We sell a plastic garden tub, 1 × 1 m at the rim, and customers want to work at it standing up and move it into the sun.
We need a rolling planter stand for it, sold as a kit for home assembly, at 10,000 a year.

1. **Tub.** It has a straight-sided plinth, 810 mm square and 60 mm deep. The stand must locate it without fasteners, with 20 mm of total play at most, and overlap at least 40 mm of the plinth's height.
2. **Height.** The tub's floor must be 550 to 700 mm above the ground.
3. **Load.** 325 kg of tub and wet soil, with no lasting bend at 1.5 times that. Some tubs have a flexible floor. Others have a stiff one that touches only the highest points of whatever it stands on. Both must be safe.
4. **Sag.** No loaded part of the stand may sag more than 5 mm.
5. **Moving.** One person pushes it over hard, level paving. Every wheel must lock by foot against both rolling and turning.
6. **Steadiness.** Under a 300 N sideways push, the top may lean 10 mm at most.
7. **Weather.** It stands outdoors all year and is watered daily. No part may hold standing water.
8. **Kit.** The carton may be 950 mm long and 300 mm wide at most. The buyer builds the stand with no more than two hand tools, which we supply.
9. **Mass.** 22 kg at most, empty.
10. **Cost.** 65 euros at most, ex works, with carton.
11. **Maker.** A light steel fabricator. There is money for simple single-stroke dies only, and the welding bench can spare about a minute per stand.

**Design reasoning**

**What the tub does to the stand**

The 325 kg is 3,200 N. A flexible floor spreads this over the whole top frame. A stiff floor finds the highest points, so I have to know which points those are and size the frame for them alone.

On level ground each wheel carries a quarter of the load. I allow a third, because paving is never quite flat.

**A frame that comes apart**

A welded top ring would be the stiffest choice, but it is over 800 mm square and the carton is 300 mm wide. The stand is therefore bolted from straight pieces, the longest of them 825 mm.

Aluminium would help the mass. With the same sections, though, it sags three times as much: the side members would go from 2.9 mm to almost 9 mm. Stainless steel at 3 to 4 euros a kilogram would spend 54 to 72 euros on about 18 kg of frame, against a cost limit of 65. I choose galvanised stock tube and folded steel angle, all powder coated.

**Corners that carry, locate and stay square**

One option is to run the legs up past the top members and bolt the members to their sides. The bed would then hang on bolts in thin tube walls. To locate the tub as well, the posts would have to stand wholly outside its plinth.

Instead, each leg stops under the top angles, whose lower edges stand on its end. A folded 2.5 mm gusset wraps the corner from outside. It rises 49 mm above the frame as a tip that locates the tub. The gussets' inner faces are 825 mm apart, which leaves the plinth 15 mm of play.

Each end of an angle has two M6 bolts, 29 mm apart, in 6.4 mm holes. After coating, the gusset and angle can shift about 0.22 mm either way at each bolt. If friction is lost, that allows 0.44/29 = 0.015 rad, or 7 mm over a 447 mm leg. Ordinary 6.6 mm holes in both pieces would allow 13 mm and miss the limit.

Two long bolts cross inside each leg and pull it into the gusset's fold. They sit 20 mm apart in height so that they pass each other. One gusset, and so one die, serves all four corners. The price is two hands of leg, which differ only in drilling. Leg B and its end of the side angle each carry a 4 mm witness hole, hidden behind the gusset. With its bevel the right way round, a wrong leg misses its bolts by 20 mm.

**The top frame under a stiff floor and a soft one**

Two side angles carry two cross tubes, which hang under their flanges on domed bolts. The four domed heads stand 3.5 mm proud, so a stiff floor rests on them alone, with 800 N on each.

The lever from head to leg is 237.5 mm, which gives 190 N m. At the bolt hole the 26 × 31 × 4 mm angle has a section modulus of about 845 mm³, so the stress is 225 MPa, or 337 MPa at 1.5 times the load. With even shares and no twist, S355 steel holds that; S235 does not. At 3 mm thick the angle would reach about 430 MPa at 1.5 times the load.

Under a soft floor I put a third of the load on each cross tube and a sixth on each end angle. A 25 × 25 × 2 mm cross tube bends 2.1 mm over 788 mm, and the side angles drop 1.7 mm where it hangs, 3.8 mm together. A 20 mm tube would total about 6 mm. The end angles carry less, so they are 3 mm thick, which saves about 0.5 kg.

**Getting the load from leg to wheel**

A caster directly under each leg could sit on a plate welded to the tube. That is too much welding, and it burns the zinc inside. Instead, two legs stand on a lower rail, and the caster screws into a weld nut on the rail, 36.5 mm along from the leg's centre. Only four projection welds per stand remain.

A third of the loaded weight, about 1,140 N, puts 42 N m into the rail. A flat 47 × 4 mm strip with the nut's 15 mm hole would see nearly 500 MPa. With a 45 mm upright flange the whole section sees about 22 MPa.

That leaves steel to spare between the casters. A cut-out 620 mm long narrows the flat flange there from 47 to 14 mm and takes 0.64 kg off each rail. The narrowed section sees about 40 MPa, sideways bending included. The cut-out stops 46 mm short of each caster's stem, so the flange around the nut keeps its full width.

The upright flange lies against the legs' outer faces. One M8 bolt clamps the rail and leg to a threaded insert in a round tie tube. The two rails and two tie tubes close a lower rectangle that keeps the legs from spreading.

**Making 10,000 a year**

- **Tubes** are sawn from galvanised stock, and the legs and cross tubes are drilled in jigs. A belt grinder bevels the leg's foot by 5 mm to clear the rail's bend.
- **Gussets** are blanked and pierced in one stroke, then folded. This asks for one thickness and for holes clear of the bend.
- **Angles and rails** are pierced and cropped from strip, folded, zinc plated and powder coated. The rails get their nuts before coating, with the threads masked. Their cut-outs are punched after folding, as a 14 mm flange is too narrow to fold well. One short notching die does it in four overlapping strokes of about 40 tonnes.

The casters are bought: 100 mm nylon wheel, 125 kg rating, M12 stem, and a pedal that locks wheel and swivel together. Bolts, serrated flange nuts, inserts and rubber stem caps are bought too. A 5 mm key fits every M6 bolt and a 6 mm key the four M8 bolts. The nuts' serrations should hold them while the key turns.

**Building it upside down**

1. Lay down the side angles and bolt the cross tubes to them.
2. Bolt on the gussets, then slide in the end angles and bolt them too.
3. Set the legs in the gussets and fit the long bolts.
4. Lay on the rails, hold the tie tubes between the legs and drive the M8 bolts.
5. Screw in the casters with their brakes locked, and cap the stems.
6. Tighten everything and turn the stand over.

**Check against the brief**

1. *Tub:* met. Play is 15 mm. Overlap is 45.5 mm on the domed heads and more on a soft floor.
2. *Height:* met, about 619 to 631 mm with sag included.
3. *Load:* not met yet, and to be tested. In vertical bending the side angles see 337 MPa against 355, but the domed heads sit off the upright flange and also twist them. With a third of the load on one leg, as I allow for paving, they would see about 450 MPa, so they need a stronger section. The rail flange around the caster nut needs a test too. At 1.5 times the load even four level casters carry 127 kg each, just over their 125 kg rating, so the supplier must confirm that load and the test must include them. It must also cover a soft floor, which then puts 166 MPa into the cross tubes at their drain holes: DX51D has no guaranteed yield strength, so a grade with one must replace it.
4. *Sag:* met by calculation, 3.8 mm in bending and about 0.4 mm more as the side angles twist.
5. *Moving:* all four casters lock both ways. At a third of the loaded weight each carries 116 kg against 125. Push effort is to be tested.
6. *Steadiness:* to be tested. Play at the angles' bolts alone allows 7 mm. Bending and the play in legs and casters must be worked out against the other 3 mm.
7. *Weather:* met in the cross tubes, not yet in the tie tubes and domed bolts, the rest to be tested. Each leg drains through a 12 mm hole in the rail. The cross tubes are open at both ends, but they sag about 2 mm under a soft floor, so a little water would lie in the middle. A 6.6 mm hole at mid-length drains it. It goes right through, so the tube has no wrong way up. The tie tubes have no drain and each needs a hole underneath; the domed bolts' upturned sockets need plugs.
8. *Kit:* every piece fits the carton and two keys build the stand. The packing layout, the nuts' grip and the hold of the hand-tightened casters are to be tried.
9. *Mass:* not yet sure. With whole lower rails it would weigh about 23 kg, 1 kg over. Their cut-outs save 1.3 kg, which leaves about 21.7 kg, and the powder coat adds some 0.15 kg. The margin left is less than the steel's thickness tolerance, and stronger side angles would use it up, so the rails must be cut further.
10. *Cost:* not costed; quotes are needed before release. Stock tube, one gusset die and bought casters serve it.
11. *Maker:* single-stroke dies and four projection welds suit the limits. The welding time is to be confirmed.

Three weak spots stay open:

- The tubes have no crush sleeves, to save cost and mass. Their 2 mm walls limit the torque to 4 N m on M6 and 7 N m on M8, and a buyer can exceed that. The kit needs sleeves or shorter keys.
- If one wheel lifts clear, two diagonal casters carry half the loaded weight each, about 173 kg and well above their rating. The stand is for hard, level ground only, and its instructions must say so. There a third per caster is the trade's usual allowance, and the 125 kg rating covers it. For the lifted wheel, casters with a static rating above 173 kg are needed.
- A soft floor must sag 7.5 to 8 mm below the domed heads before it reaches the cross tubes and end angles. The client must say whether the tub can take this.

design.py (build123d, millimetres) builds the pieces and their assembly, and ends with product, the parts list, where each made piece names the folder of its shop programs. Its other words: bodies: what moves as one, the first standing still; joins: how the copies of a body hold; joints: a tree, each at 0 in the pose drawn; stops: copies that meet at the end of a range; rolls: how it runs on the floor; order: each copy with the way it comes from, and how far; show: about six seconds of the product at work; along: threaded on before the wire is fixed; carries: the load of its use; yearly: how many are made in a year; spec: the ratings, loads, sizes and flows of such a product.

FILE: design.py
"""Rolling planter stand: a bolted steel frame on four braked swivel casters."""
from math import acos, atan2, degrees, hypot

from build123d import *


# Frame
FRAME = 830  # square, over the gussets
RAIL_Z, GUSSET_Z = 145, 491  # rail's underside, gusset's lower edge
ANGLE_Z, BOLT_Z, TOP_Z = 596, 608, 627  # top angles: lower edges, bolts, frame top
LEG = 40
M6_CLOSE, M6_HOLE, M8_HOLE = 6.4, 6.6, 9  # ISO 273; the close holes at the angles' ends keep the frame square
MILD, GALVANISED = "mild steel S235", "galvanised steel DX51D"
STRONG = "structural steel S355"  # the forming grade S355MC, which bends at one thickness
STAINLESS, RUBBER = "stainless steel 304", "rubber EPDM"

# Gusset; widths count from its outer corner, heights from its lower edge
GUSSET_T, GUSSET_R = 2.5, 2.5  # thickness, inside radius
GUSSET_H, WING, TIP, CORNER_R = 185, 85, 27, 2
WING_LOW, WING_HIGH = 106, 132
ANGLE_BOLTS = (31, 60)
LEG_BOLT, LOW_BOLT, HIGH_BOLT = 15, 33, 53  # the two leg bolts cross at different heights
INSIDE = FRAME / 2 - GUSSET_T  # centre of the frame to the gussets' inner faces

# Top angles and cross tubes
ANGLE_W, SIDE_T, END_T = 26, 4, 3  # the side angles are 4 thick, not 3, as they carry the cross tubes
UNDER_Z, LAP_GAP = TOP_Z - SIDE_T, 0.5  # cross tubes and end angles lie under the side angles' flanges
END_Z = UNDER_Z - LAP_GAP
SIDE = (ANGLE_W, TOP_Z - ANGLE_Z, SIDE_T, SIDE_T)  # flat flange, upright flange, thickness, inside radius
END = (ANGLE_W, END_Z - ANGLE_Z, END_T, END_T)
SIDE_L = 2 * (INSIDE - GUSSET_R - 0.5)
END_L = 796  # slides in past the side angles' bolts
CROSS, CROSS_L = 25, 2 * (INSIDE - 2 * SIDE_T - 0.5)
CROSS_Y, CROSS_BOLT_X = 135, 394  # the hole stands clear of the bend
WALL, TUBE_R = 2, 3  # all tubes; bears an M6 through bolt at 4 N m
DOME_D, DOME_H, DOME_L, M6_KEY = 13, 3.5, 40, 5  # one key fits all M6 bolts

# Legs stand on the lower rails and end under the top angles
RAIL_W, RAIL_H, RAIL_T, RAIL_R, RAIL_L = 47, 45, 4, 4, 2 * INSIDE
RAIL = (RAIL_W, RAIL_H, RAIL_T, RAIL_R)
RAIL_CUT, RAIL_LIP, CUT_R = 620, 14, 5  # between the casters the flat flange narrows to a lip, to save mass
LEG_Z, LEG_XY = RAIL_Z + RAIL_T, INSIDE - LEG / 2
LEG_L = ANGLE_Z - LEG_Z
LEG_HOLE = GUSSET_T + LEG / 2 - LEG_BOLT  # bolt lines, from the leg's middle toward the gusset's fold
FOOT_BEVEL = RAIL_R + 1  # clears the rail's bend
DRAIN_D, DRAIN_Y = 12, 398  # in the rail under each leg, clear of the caster's head
MARK_D, MARK_U, MARK_DROP = 4, 45, 12  # witness holes behind the gusset pair Leg B with its end of the side angle

# Tie tubes and caster seats
TIE_D, TIE_Z, TIE_END = 25, 174, INSIDE - LEG
INSERT_FLANGE, INSERT_L, INSERT_THREAD = 4, 24, 8  # M8 x 1.25
INSERT_D = TIE_D - 2 * WALL + 0.04  # without its knurl, which stands 0.3 over the tube's bore
STEM_X, STEM_Y = 390, 356
WELD_NUT_AF, WELD_NUT_H, PILOT_HOLE, PILOT_H = 19, 10, 15, 1.4  # DIN 929 M12, without its three projections
CAP_D, CAP_BORE, CAP_L, CAP_TOP = 15, 11.2, 21, 1.5

# Caster, bought; x runs from the stem toward the pedal, z from the floor
STEM_D, STEM_L = 12, 35  # M12 x 1.75
WHEEL_D, WHEEL_W, TRAIL = 100, 32, 32
FORK_W, FORK_T, CROWN_R, CROWN_Z, CROWN_END = 44, 2.5, 30, 121, 47
AXLE_D, RIVET_D = 8, 5
AXLE, LOCK_PIN, PEDAL_PIN = (TRAIL, WHEEL_D / 2), (35, 107), (61, 105)
PEDAL_SWING, SHOE_ARM, SHOE_R = 35, 13, 3
GUIDE_PIN, GUIDE_D, GUIDE_L = (70.5, 95.5), 4, 19  # the pin lies at the foot of its slot
TONGUE_W, TONGUE_L, PEDAL_SLOT = 16, 12, 59
GUARD_D = 26
PAD_ROOT, PAD_RISE, PAD_L, PAD_T = (84, 0, 103), 18, 38, 7
TRACK_H, CUP_H, SHOULDER_H, PLAY = 7, 7, 6, 0.2
HEADINGS = (-25, -37, -27, -18)

ON_BASE = (Align.CENTER, Align.CENTER, Align.MIN)
WING_OUTLINE = [(TIP, 0), (WING, WING_LOW), (WING, WING_HIGH), (TIP, GUSSET_H)]


def wing_holes(leg_bolt_z):
    return [(LEG_BOLT, leg_bolt_z, M6_HOLE)] + [(u, BOLT_Z - GUSSET_Z, M6_CLOSE) for u in ANGLE_BOLTS]


def folded_section(width, height, t, r):
    """An L with its heel at the origin."""
    with BuildSketch() as section:
        Polygon((0, 0), (width, 0), (width, t), (t, t), (t, height), (0, height), align=None)
        fillet(section.vertices().sort_by_distance((t, t, 0))[0], r)
        fillet(section.vertices().sort_by_distance((0, 0, 0))[0], r + t)
    return section.sketch


def make_gusset():
    with BuildPart() as gusset:
        extrude(folded_section(WING, WING, GUSSET_T, GUSSET_R), GUSSET_H)
        for plane, leg_bolt_z in ((Plane.XZ, LOW_BOLT), (Plane.YZ, HIGH_BOLT)):
            with BuildSketch(plane) as wing:
                Polygon((0, 0), *WING_OUTLINE, (0, GUSSET_H), align=None)
                fillet(wing.vertices().filter_by_position(Axis.X, TIP, WING), CORNER_R)
                for u, z, d in wing_holes(leg_bolt_z):
                    with Locations((u, z)):
                        Circle(d / 2, mode=Mode.SUBTRACT)
            extrude(amount=WING, both=True, mode=Mode.INTERSECT)
    return gusset.part


def hole_pair(x, from_heel, d):
    return [(-x, from_heel, d), (x, from_heel, d)]


def bolt_row(drop):
    return [hole for u in ANGLE_BOLTS for hole in hole_pair(FRAME / 2 - u, drop, M6_CLOSE)]


# Holes of the flat flange, then of the upright one
SIDE_HOLES = (hole_pair(CROSS_Y, INSIDE - CROSS_BOLT_X, M6_HOLE),
              bolt_row(TOP_Z - BOLT_Z) + [(FRAME / 2 - MARK_U, TOP_Z - BOLT_Z, MARK_D)])
END_HOLES = [], bolt_row(END_Z - BOLT_Z)
RAIL_HOLES = (hole_pair(STEM_Y, INSIDE + RAIL_T - STEM_X, PILOT_HOLE) + hole_pair(DRAIN_Y, RAIL_T + LEG / 2, DRAIN_D),
              hole_pair(LEG_XY, TIE_Z - RAIL_Z, M8_HOLE))


def angle_bar(length, section, flange_holes):
    """Along x, heel on the axis, flat flange toward +y and upright flange toward +z."""
    with BuildPart() as bar:
        with BuildSketch(Plane.YZ):
            add(folded_section(*section))
        extrude(amount=length / 2, both=True)
        for plane, holes in zip((Plane.XY, Plane.XZ), flange_holes):
            for x, v, d in holes:
                with Locations(plane * Pos(x, v)):
                    Hole(d / 2)
    return bar.part


def make_side_angle():
    return angle_bar(SIDE_L, SIDE, SIDE_HOLES)


def make_end_angle():
    return angle_bar(END_L, END, END_HOLES)


def make_lower_rail():
    bar = angle_bar(RAIL_L, RAIL, RAIL_HOLES)
    with BuildPart() as rail:
        add(bar)
        with BuildSketch(Plane.XY):
            with Locations((0, RAIL_W)):
                RectangleRounded(RAIL_CUT, 2 * (RAIL_W - RAIL_LIP), CUT_R)
        extrude(amount=RAIL_T, mode=Mode.SUBTRACT)
    return rail.part


def square_section(size):
    with BuildSketch() as section:
        RectangleRounded(size, size, TUBE_R)
        RectangleRounded(size - 2 * WALL, size - 2 * WALL, TUBE_R - WALL, mode=Mode.SUBTRACT)
    return section.sketch


def make_cross_tube():
    with BuildPart() as tube:
        with BuildSketch(Plane.YZ):
            add(square_section(CROSS))
        extrude(amount=CROSS_L / 2, both=True)
        with Locations((-CROSS_BOLT_X, 0, CROSS / 2), (0, 0, CROSS / 2), (CROSS_BOLT_X, 0, CROSS / 2)):  # the middle hole drains
            Hole(M6_HOLE / 2)
    return tube.part


# Legs stand on z = 0 with the rail on their -x side. The gusset covers that side and one y side.
LOW_HOLE, HIGH_HOLE, FOOT_HOLE = GUSSET_Z + LOW_BOLT - LEG_Z, GUSSET_Z + HIGH_BOLT - LEG_Z, TIE_Z - LEG_Z


def leg_holes(side, x_bolt, y_bolt):
    """Mouth, direction, diameter and depth of the two gusset holes and the foot hole."""
    return [((-LEG / 2, side * LEG_HOLE, x_bolt), (1, 0, 0), M6_HOLE, LEG),
            ((-LEG_HOLE, side * LEG / 2, y_bolt), (0, -side, 0), M6_HOLE, LEG),
            ((-LEG / 2, 0, FOOT_HOLE), (1, 0, 0), M8_HOLE, LEG)]


LEG_A = leg_holes(-1, HIGH_HOLE, LOW_HOLE)  # front left and back right
LEG_B = leg_holes(1, LOW_HOLE, HIGH_HOLE) + [((-LEG / 2, 0, LEG_L - MARK_DROP), (1, 0, 0), MARK_D, WALL)]  # back left and front right


def leg_tube(holes):
    with BuildPart() as leg:
        extrude(square_section(LEG), LEG_L)
        for mouth, direction, d, depth in holes:
            with BuildSketch(Plane(mouth, z_dir=direction)):
                Circle(d / 2)
            extrude(amount=depth, mode=Mode.SUBTRACT)
        with BuildSketch(Plane.XZ):
            Polygon((-LEG / 2, 0), (FOOT_BEVEL - LEG / 2, 0), (-LEG / 2, FOOT_BEVEL), align=None)
        extrude(amount=LEG, both=True, mode=Mode.SUBTRACT)
    return leg.part


def make_leg_a():
    return leg_tube(LEG_A)


def make_leg_b():
    return leg_tube(LEG_B)


def make_tie_tube():
    with BuildPart() as tube:
        with BuildSketch(Plane.YZ):
            Circle(TIE_D / 2)
            Circle(TIE_D / 2 - WALL, mode=Mode.SUBTRACT)
        extrude(amount=TIE_END - INSERT_FLANGE, both=True)
    return tube.part


def make_tube_insert():
    with BuildPart() as insert:
        Cylinder(TIE_D / 2, INSERT_FLANGE, align=ON_BASE)
        fillet(insert.edges().filter_by(GeomType.CIRCLE), 0.5)
        Cylinder(INSERT_D / 2, INSERT_L, align=ON_BASE)
        chamfer(insert.edges().group_by(Axis.Z)[-1], 1)
        with Locations(Rot(X=180)):
            CounterSinkHole(INSERT_THREAD / 2, INSERT_THREAD / 2 + 1, counter_sink_angle=90)
    return insert.part


def make_stem_cap():
    with BuildPart() as cap:
        Cylinder(CAP_D / 2, CAP_L, align=ON_BASE)
        fillet(cap.edges().group_by(Axis.Z)[-1], 2)
        Cylinder(CAP_BORE / 2, CAP_L - CAP_TOP, align=ON_BASE, mode=Mode.SUBTRACT)  # grips the M12 stem
    return cap.part


def hexagon(across_flats, z, height, mode=Mode.ADD):
    with BuildSketch(Plane.XY.offset(z)) as outline:
        RegularPolygon(across_flats / 2, 6, major_radius=False)
    return extrude(outline.sketch, height, mode=mode)


def make_cap_screw(d, length, head_d, key):
    with BuildPart() as screw:  # ISO 4762
        Cylinder(head_d / 2, d, align=ON_BASE)
        with Locations((0, 0, -length)):
            Cylinder(d / 2, length, align=ON_BASE)
        ends = screw.edges().group_by(Axis.Z)
        chamfer(ends[0] + ends[-1], 0.6)
        hexagon(key, 0.45 * d, d, Mode.SUBTRACT)
    return screw.part


def make_dome_bolt():
    with BuildPart() as screw:
        with BuildSketch(Plane.XZ):
            with BuildLine():
                edge = Polyline((3.2, DOME_H), (0, DOME_H), (0, -DOME_L), (2.4, -DOME_L), (3, 0.6 - DOME_L), (3, 0),
                                (DOME_D / 2, 0), (DOME_D / 2, 0.8))
                RadiusArc(edge @ 1, edge @ 0, -6)
            make_face()
        revolve()
        hexagon(M6_KEY, DOME_H, -2.5, Mode.SUBTRACT)
    return screw.part


def make_flange_nut():
    with BuildPart() as nut:  # DIN 6923 M6, without its serrations
        Cylinder(7.1, 2, align=ON_BASE)
        chamfer(nut.edges().group_by(Axis.Z)[-1], 0.9)
        hexagon(10, 0, 6)
        Hole(3)
    return nut.part


def make_weld_nut():
    with BuildPart() as nut:
        hexagon(WELD_NUT_AF, 0, WELD_NUT_H)
        Cylinder(PILOT_HOLE / 2 - 0.1, 2 * PILOT_H)
        Hole(STEM_D / 2)
    return nut.part


def make_caster_stem():
    """Threaded stem, shoulder, kingpin and both race cups."""
    upper_cup, lower_cup = CROWN_Z + TRACK_H + PLAY, CROWN_Z - FORK_T - PLAY - CUP_H
    with BuildPart() as stem:
        with Locations((0, 0, upper_cup)):
            Cylinder(CROWN_R - 1, CUP_H, align=ON_BASE)
            fillet(stem.edges().group_by(Axis.Z)[-1], 5)
            Cylinder(20, RAIL_Z - SHOULDER_H - upper_cup, align=ON_BASE)
            fillet(stem.edges().group_by(Axis.Z)[-1], 3)
        hexagon(22, RAIL_Z - SHOULDER_H, SHOULDER_H)
        with Locations((0, 0, lower_cup)):
            Cylinder(18, CUP_H, align=ON_BASE)
            Cylinder(STEM_D / 2, RAIL_Z + STEM_L - lower_cup, align=ON_BASE)
        chamfer(stem.edges().group_by(Axis.Z)[-1], 1)
    return stem.part


def make_caster_fork():
    with BuildSketch() as plan:
        Circle(CROWN_R)
        Rectangle(100, FORK_W, align=(Align.MIN, Align.CENTER))
        fillet(plan.vertices().filter_by_position(Axis.X, 1, CROWN_R), 10)
    with BuildPart() as hollow:
        extrude(offset(plan.sketch, -FORK_T, mode=Mode.PRIVATE), CROWN_Z - FORK_T)
    with BuildPart() as fork:
        extrude(plan.sketch, CROWN_Z)
        fillet(fork.edges().group_by(Axis.Z)[-1], FORK_T)
        add(hollow, mode=Mode.SUBTRACT)
        with BuildSketch(Plane.XZ) as side:
            with BuildLine():
                edge = Polyline((27, 39), (42, 39), (42, 92), (76, 90), (76, 116), (CROWN_END, CROWN_Z - FORK_T),
                                (CROWN_END, CROWN_Z), (-CROWN_R, CROWN_Z), (-CROWN_R, 112))
                RadiusArc(edge @ 1, edge @ 0, -220)
            make_face()
            fillet(side.vertices().group_by(Axis.Y)[0], 10)
            fillet(side.vertices().filter_by_position(Axis.Y, 80, 117).filter_by_position(Axis.X, 0, 80), 4)
            with Locations(AXLE):
                Circle(AXLE_D / 2, mode=Mode.SUBTRACT)
            with Locations(LOCK_PIN, PEDAL_PIN):
                Circle(RIVET_D / 2, mode=Mode.SUBTRACT)
            with Locations((GUIDE_PIN[0], GUIDE_PIN[1] + (GUIDE_L - GUIDE_D) / 2)):
                SlotOverall(GUIDE_L, GUIDE_D, rotation=90, mode=Mode.SUBTRACT)
        extrude(amount=CROWN_R, both=True, mode=Mode.INTERSECT)
        with BuildSketch(Plane.XZ) as track:  # ball track, blended into the crown
            Polygon((0, CROWN_Z), (CROWN_R - 3, CROWN_Z), (CROWN_R - 4, CROWN_Z + 1.5), (CROWN_R - 4, CROWN_Z + TRACK_H),
                    (0, CROWN_Z + TRACK_H), align=None)
            fillet(track.vertices().sort_by_distance((CROWN_R, CROWN_Z + TRACK_H, 0))[0], 4)
        revolve()
        with BuildSketch(Plane.XZ):  # tongue, in the pedal's notch
            with Locations((CROWN_END, CROWN_Z)):
                Ellipse(TONGUE_L / 2, 2)
        extrude(amount=TONGUE_W / 2, both=True)
        Hole(STEM_D / 2 + 0.1)
    return fork.part


def make_caster_wheel():
    r, w = WHEEL_D / 2, WHEEL_W / 2
    with BuildPart() as wheel:
        with BuildSketch() as half:
            with BuildLine():
                Polyline((AXLE_D / 2 + 0.1, 0), (AXLE_D / 2 + 0.1, w), (19, w), (21, 8), (33, 8), (35, w), (r - 3, w))
                mirror(about=Plane.XZ)
                ThreePointArc((r - 3, w), (r, 0), (r - 3, -w))
            make_face()
            fillet(half.vertices().group_by(Axis.X)[-1], 6)
            fillet(half.vertices().filter_by_position(Axis.X, 18, 36), 2)
        revolve(axis=Axis.Y)
    return wheel.part


def make_caster_pedal():
    """Pedal with its toe pad, and the shoe that meets the tread at the end of its swing."""
    width = FORK_W - 2 * FORK_T - 0.6
    dx, dz = AXLE[0] - PEDAL_PIN[0], AXLE[1] - PEDAL_PIN[1]
    reach = hypot(dx, dz)
    locked = acos((reach**2 + SHOE_ARM**2 - (WHEEL_D / 2 + SHOE_R) ** 2) / (2 * reach * SHOE_ARM))
    shoe = Vector(PEDAL_PIN) + Vector(SHOE_ARM, 0).rotate(Axis.Z, degrees(atan2(dz, dx) + locked) + PEDAL_SWING)
    with BuildPart() as pedal:
        with BuildSketch(Plane.XZ) as side:
            Polygon((CROWN_END + 2, CROWN_Z), (54, 98), (74, 91), (86, 104), (86, 108), (79, 108), (71, CROWN_Z), align=None)
            fillet(side.vertices().sort_by_distance((71, CROWN_Z, 0))[0], 8)
            with Locations(PEDAL_PIN):
                Circle(RIVET_D / 2 + 0.1, mode=Mode.SUBTRACT)
        extrude(amount=width / 2, both=True)
        with BuildSketch(Plane.XZ):
            Polygon((45, 119), (45, 85), (87, 85), (87, 105), (78, 106), (69, 119), align=None)
        extrude(amount=width / 2 - 2, both=True, mode=Mode.SUBTRACT)
        with Locations(Plane.XZ * Pos(shoe)):
            Cylinder(SHOE_R, width)
        for x, length in ((CROWN_END, TONGUE_L + 2), (PEDAL_SLOT, 3)):
            with Locations((x, 0, CROWN_Z)):
                Box(length, TONGUE_W + 2, 6, mode=Mode.SUBTRACT)
        pad = Plane(Pos(PAD_ROOT) * Rot(Y=-PAD_RISE))
        with BuildPart() as toe:
            with BuildSketch(pad) as outline:
                Polygon((0, -17), (PAD_L, -30), (PAD_L, 30), (0, 17), align=None)
                fillet(outline.vertices().group_by(Axis.X)[-1], 17)
            extrude(amount=PAD_T)
            fillet(toe.faces().sort_by(pad.location.z_axis)[-1].edges(), PAD_T / 2)
            with BuildSketch(pad.offset(PAD_T)):
                with Locations((PAD_L / 2, 0)):
                    SlotOverall(30, 12, rotation=90)
            extrude(amount=-2, mode=Mode.SUBTRACT)
    return pedal.part


def make_caster_axle():
    with BuildPart() as axle:  # bolt, lock nut and both hub guards as one piece
        Cylinder(GUARD_D / 2, FORK_W - 2 * FORK_T)
        Cylinder(GUARD_D / 2, WHEEL_W + 0.6, mode=Mode.SUBTRACT)
        Cylinder(AXLE_D / 2, FORK_W + 10.6)
        hexagon(13, FORK_W / 2, 5.3)
        hexagon(13, -FORK_W / 2 - 6.8, 6.8)
    return axle.part


def make_caster_rivet():
    with BuildPart() as rivet:
        Cylinder(4.2, FORK_W + 4)
        fillet(rivet.edges().filter_by(GeomType.CIRCLE), 1.8)
        Cylinder(5, FORK_W, mode=Mode.SUBTRACT)
        Cylinder(RIVET_D / 2, FORK_W)
    return rivet.part


def make_caster_pin():
    with BuildPart() as pin:  # one end of the toggle's cross pin
        with Locations((0, 0, FORK_W / 2 - FORK_T)):
            Cylinder(GUIDE_D / 2, FORK_T + 1, align=ON_BASE)
        fillet(pin.edges().group_by(Axis.Z)[-1], 1)
    return pin.part


# Places. Corners run front left, front right, back right, back left.
SIGNS = [(-1, -1), (1, -1), (1, 1), (-1, 1)]
HALF_TURNS = [Rot(Z=0), Rot(Z=180)]
CORNERS = [Rot(Z=90 * k) * Pos(-FRAME / 2, -FRAME / 2, GUSSET_Z) for k in range(4)]
STEMS = [Pos(sx * STEM_X, sy * STEM_Y) for sx, sy in SIGNS]
CASTERS = [stem * Rot(Z=heading) for stem, heading in zip(STEMS, HEADINGS)]
DOME_BOLTS = [Pos(sx * CROSS_BOLT_X, sy * CROSS_Y, TOP_Z) for sx, sy in SIGNS]
TIE_AXES = [Pos(0, sy * LEG_XY, TIE_Z) * Rot(Y=90 * sx) for sx, sy in SIGNS]
FLIP = Rot(X=180)


def wing_bolts(side, pick):
    """Bolt seats on the gussets' outer faces along one side of the frame (front, right, back, left), z outward."""
    left = [CORNERS[side] * Pos(u, 0, z) * Rot(X=90) for u, z, _ in wing_holes(LOW_BOLT)[pick]]
    right = [CORNERS[(side + 1) % 4] * Pos(0, u, z) * Rot(Y=-90) for u, z, _ in wing_holes(HIGH_BOLT)[pick]]
    return left + right


SINGLE, PAIR = slice(0, 1), slice(1, 3)  # of a wing's holes
SHORT_BOLTS = [seat for side in range(4) for seat in wing_bolts(side, PAIR)]
LONG_BOLTS = [seat for side in range(4) for seat in wing_bolts(side, SINGLE)]


def on_pin(caster, pin):
    return caster * Pos(pin[0], 0, pin[1])

if __name__ == "__main__":
    gusset, side_angle, end_angle, cross_tube = make_gusset(), make_side_angle(), make_end_angle(), make_cross_tube()
    leg_a, leg_b, rail, tie_tube, insert = make_leg_a(), make_leg_b(), make_lower_rail(), make_tie_tube(), make_tube_insert()
    short_bolt, long_bolt, foot_bolt = make_cap_screw(6, 16, 10, M6_KEY), make_cap_screw(6, 55, 10, M6_KEY), make_cap_screw(8, 60, 13, 6)
    dome_bolt, nut, weld_nut, cap = make_dome_bolt(), make_flange_nut(), make_weld_nut(), make_stem_cap()
    stem, fork, wheel = make_caster_stem(), make_caster_fork(), make_caster_wheel()
    pedal, axle, rivet, guide = make_caster_pedal(), make_caster_axle(), make_caster_rivet(), make_caster_pin()
    assembly = Compound(children=[
        *[corner * gusset for corner in CORNERS],  # Gusset
        *[turn * Pos(INSIDE, 0, TOP_Z) * Rot(Z=-90) * FLIP * side_angle for turn in HALF_TURNS],  # Side angle
        *[turn * Pos(0, -INSIDE, END_Z) * Rot(Y=180) * end_angle for turn in HALF_TURNS],  # End angle
        *[turn * Pos(0, -CROSS_Y, UNDER_Z - CROSS / 2) * cross_tube for turn in HALF_TURNS],  # Cross tube
        *[turn * Pos(-LEG_XY, -LEG_XY, LEG_Z) * leg_a for turn in HALF_TURNS],  # Leg A
        *[turn * Pos(-LEG_XY, LEG_XY, LEG_Z) * leg_b for turn in HALF_TURNS],  # Leg B
        *[turn * Pos(INSIDE + RAIL_T, 0, RAIL_Z) * Rot(Z=90) * rail for turn in HALF_TURNS],  # Lower rail
        *[place * Pos(Z=LEG_Z) * weld_nut for place in STEMS],  # Weld nut
        *[turn * Pos(0, -LEG_XY, TIE_Z) * tie_tube for turn in HALF_TURNS],  # Tie tube
        *[axis * Pos(Z=TIE_END) * FLIP * insert for axis in TIE_AXES],  # Tube insert
        *[axis * Pos(Z=INSIDE + RAIL_T) * foot_bolt for axis in TIE_AXES],  # Foot bolt, thread lock
        *[seat * short_bolt for seat in SHORT_BOLTS],  # Short bolt
        *[seat * long_bolt for seat in LONG_BOLTS],  # Long bolt
        *[seat * dome_bolt for seat in DOME_BOLTS],  # Dome bolt
        *[seat * Pos(Z=-GUSSET_T - t) * FLIP * nut for side, t in enumerate(2 * (END_T, SIDE_T)) for seat in wing_bolts(side, PAIR)],  # Flange nut
        *[seat * Pos(Z=-GUSSET_T - LEG) * FLIP * nut for seat in LONG_BOLTS],  # Flange nut
        *[seat * Pos(Z=-SIDE_T - CROSS) * FLIP * nut for seat in DOME_BOLTS],  # Flange nut
        *[place * stem for place in STEMS],  # Caster stem
        *[caster * fork for caster in CASTERS],  # Caster fork
        *[caster * pedal for caster in CASTERS],  # Caster pedal
        *[on_pin(caster, AXLE) * wheel for caster in CASTERS],  # Caster wheel
        *[on_pin(caster, AXLE) * Rot(X=90) * axle for caster in CASTERS],  # Caster axle
        *[on_pin(caster, pin) * Rot(X=90) * rivet for caster in CASTERS for pin in (LOCK_PIN, PEDAL_PIN)],  # Caster rivet
        *[on_pin(caster, GUIDE_PIN) * Rot(X=turn) * guide for caster in CASTERS for turn in (90, -90)],  # Caster pin
        *[place * Pos(Z=RAIL_Z + STEM_L + CAP_TOP - CAP_L) * cap for place in STEMS],  # Stem cap
    ])


def copies(piece, *numbers):
    return [f"{piece}-{n}" for n in numbers]


def put(names, way, travel):
    return {"put": names, "from": way, "travel": travel}


def fork_copies(n):
    return [f"Caster fork-{n}", f"Caster axle-{n}", *copies("Caster rivet", 2 * n - 1, 2 * n), *copies("Caster pin", 2 * n - 1, 2 * n)]


def caster_joints(n):
    caster = CASTERS[n - 1]
    across = caster.y_axis.direction
    return [
        {"name": f"swivel {n}", "type": "hinge", "on": "frame", "moves": f"fork {n}", "at": (caster * Pos(Z=CROWN_Z)).position, "axis": UP},
        {"name": f"wheel {n}", "type": "hinge", "on": f"fork {n}", "moves": f"wheel {n}", "at": on_pin(caster, AXLE).position, "axis": across},
        {"name": f"brake {n}", "type": "hinge", "on": f"fork {n}", "moves": f"pedal {n}", "at": on_pin(caster, PEDAL_PIN).position, "axis": across,
         "range": [0, PEDAL_SWING], "holds_by": [f"Caster pedal-{n}", f"Caster fork-{n}"]},  # its own toggle holds it, and locks the swivel too
    ]


def bolt_steps(piece, per_side, first_nut, sides, travel):
    """Bolts from outside and their nuts from inside, one side of the frame at a time."""
    steps = []
    for side in sides:
        numbers = range(side * per_side + 1, (side + 1) * per_side + 1)
        steps.append(put(copies(piece, *numbers), OUTWARD[side], travel))
        steps.append(put(copies("Flange nut", *(first_nut + n for n in numbers)), OUTWARD[side - 2], 15))
    return steps


def steel(folder, material):
    return {"folder": folder, "material": material, "finish": BLACK}


def bought(name, material, finish, **more):
    return {"bought": name, "material": material, "finish": finish, **more}


def thread(male, d, pitch, start, end):
    return [{"male": male, "d": d, "pitch": pitch, "from": [0, 0, start], "to": [0, 0, end]}]


UP, DOWN = [0, 0, 1], [0, 0, -1]
OUTWARD = FRONT, RIGHT, BACK, LEFT = [0, -1, 0], [1, 0, 0], [0, 1, 0], [-1, 0, 0]
FOUR = (1, 2, 3, 4)
BLACK = "#262328 paint"  # polyester powder
CASTER = "swivel caster 100 mm, nylon wheel, total brake, stem M12 x 35 with locking patch, 125 kg"
TRAVEL_HEADING = -27
LOAD = 3200  # newtons: 325 kg of wet soil

product = {
    "name": "Rolling planter stand",
    "yearly": 10000,
    "pieces": {
        "Gusset": steel("gusset", GALVANISED),
        "Side angle": steel("side_angle", STRONG),
        "End angle": steel("end_angle", STRONG),
        "Cross tube": steel("cross_tube", GALVANISED),
        "Leg A": steel("leg_a", GALVANISED),
        "Leg B": steel("leg_b", GALVANISED),
        "Lower rail": steel("lower_rail", STRONG),
        "Tie tube": steel("tie_tube", GALVANISED),
        "Tube insert": bought("knurled knock-in threaded insert M8 for tube 25 x 2, zinc plated, black top coat", MILD, "black paint",
                              threads=thread(False, INSERT_THREAD, 1.25, 0, INSERT_L)),
        "Stem cap": bought("rubber thread cap for M12", RUBBER, "black rubber"),
        "Short bolt": bought("ISO4762 M6x16", STAINLESS, STAINLESS),
        "Long bolt": bought("ISO4762 M6x55", STAINLESS, STAINLESS),
        "Dome bolt": bought("dome head furniture bolt M6 x 40, 5 mm socket", STAINLESS, STAINLESS, threads=thread(True, 6, 1, 0, -DOME_L)),
        "Foot bolt, thread lock": bought("ISO4762 M8x60 with adhesive patch DIN 267-27", STAINLESS, STAINLESS, threads=thread(True, 8, 1.25, 0, -60)),
        "Flange nut": bought("serrated flange nut DIN 6923 M6", STAINLESS, STAINLESS, threads=thread(False, 6, 1, 0, 6)),
        "Weld nut": bought("weld nut DIN 929 M12", MILD, BLACK, threads=thread(False, STEM_D, 1.75, -PILOT_H, WELD_NUT_H)),
        "Caster stem": bought(CASTER, MILD, "black paint", threads=thread(True, STEM_D, 1.75, RAIL_Z, RAIL_Z + STEM_L),
                              grams=170),
        "Caster fork": bought(CASTER, MILD, "black paint"),
        "Caster pedal": bought(CASTER, MILD, "black paint", grams=75),
        "Caster wheel": bought(CASTER, "PA6", "#f3e6bd plastic"),
        "Caster axle": bought(CASTER, MILD, "zinc steel"),
        "Caster rivet": bought(CASTER, MILD, "zinc steel"),
        "Caster pin": bought(CASTER, MILD, "zinc steel"),
    },
    "bodies": {
        "frame": [],
        **{f"fork {n}": fork_copies(n) for n in FOUR},
        **{f"wheel {n}": [f"Caster wheel-{n}"] for n in FOUR},
        **{f"pedal {n}": [f"Caster pedal-{n}"] for n in FOUR},
    },
    "joins": [
        *[[f"Weld nut-{n}", f"Lower rail-{rail}", "weld"] for n, rail in zip(FOUR, (2, 1, 1, 2))],  # projection welds
        *[[f"Tube insert-{n}", f"Tie tube-{tube}", "press"] for n, tube in zip(FOUR, (1, 1, 2, 2))],  # knurled; pressed in after coating
        *[[f"Stem cap-{n}", f"Caster stem-{n}", "press"] for n in FOUR],
    ],
    "joints": [joint for n in FOUR for joint in caster_joints(n)],
    "stops": [{"joint": f"brake {n}", "at": PEDAL_SWING, "between": [f"Caster pedal-{n}", f"Caster wheel-{n}"]} for n in FOUR],
    "rolls": {"along": -Rot(Z=TRAVEL_HEADING).x_axis.direction, "wheels": [[f"wheel {n}", f"Caster wheel-{n}"] for n in FOUR]},
    "order": [  # the buyer builds it upside down and tightens last; the ways are given for the upright stand
        {"group": "right rail", "steps": [{"put": ["Lower rail-1"]}, put(copies("Weld nut", 2, 3), UP, 50)]},
        {"group": "left rail", "steps": [{"put": ["Lower rail-2"]}, put(copies("Weld nut", 1, 4), UP, 50)]},
        {"group": "front tie", "steps": [{"put": ["Tie tube-1"]}, put(["Tube insert-1"], LEFT, 30), put(["Tube insert-2"], RIGHT, 30)]},
        {"group": "back tie", "steps": [{"put": ["Tie tube-2"]}, put(["Tube insert-4"], LEFT, 30), put(["Tube insert-3"], RIGHT, 30)]},
        {"put": copies("Side angle", 1, 2)},
        put(copies("Cross tube", 1, 2), DOWN, 50),
        put(copies("Dome bolt", *FOUR), UP, 60),
        put(copies("Flange nut", 25, 26, 27, 28), DOWN, 15),
        put(copies("Gusset", 1, 4), LEFT, 100),
        put(copies("Gusset", 2, 3), RIGHT, 100),
        *bolt_steps("Short bolt", 4, 0, (1, 3), 25),
        {"put": ["End angle-1"], "path": [[0, 100, 0], [0, 0, -150]]},
        {"put": ["End angle-2"], "path": [[0, -100, 0], [0, 0, -150]]},
        *bolt_steps("Short bolt", 4, 0, (0, 2), 25),
        put(copies("Leg B", 1, 2), DOWN, 120),  # at the side angles' witness holes, bevels toward the side angles
        put(copies("Leg A", 1, 2), DOWN, 120),
        *bolt_steps("Long bolt", 2, 16, range(4), 65),
        put(["@right rail"], DOWN, 60),
        put(["@left rail"], DOWN, 60),
        put(["@front tie"], FRONT, 60),
        put(["@back tie"], BACK, 60),
        put(copies("Foot bolt, thread lock", 1, 4), LEFT, 70),
        put(copies("Foot bolt, thread lock", 2, 3), RIGHT, 70),
        *[put([f"Caster stem-{n}", f"Caster wheel-{n}", f"Caster pedal-{n}", *fork_copies(n)], DOWN, 50) for n in FOUR],  # screwed in whole
        put(copies("Stem cap", *FOUR), UP, 30),
    ],
    "show": [
        {"move": {f"swivel {n}": 360 + TRAVEL_HEADING - HEADINGS[n - 1] for n in FOUR}, "seconds": 2},
        {"move": {"roll": 300}, "seconds": 2},
        {"move": {f"brake {n}": PEDAL_SWING for n in FOUR}, "seconds": 1},
        {"move": {f"brake {n}": 0 for n in FOUR}, "seconds": 1},
    ],
    "carries": [{"on": copies("Dome bolt", *FOUR), "newtons": LOAD}],  # at worst a stiff bed stands on the four heads alone
    "spec": {
        "use": "garden, outdoor",
        "size": [None, None, GUSSET_Z + GUSSET_H],
        "loads": [{"on": "Cross tube-1", "newtons": LOAD / 3, "way": DOWN}, {"on": "End angle-1", "newtons": LOAD / 6, "way": DOWN}],  # shares of a soft bed
    },
}
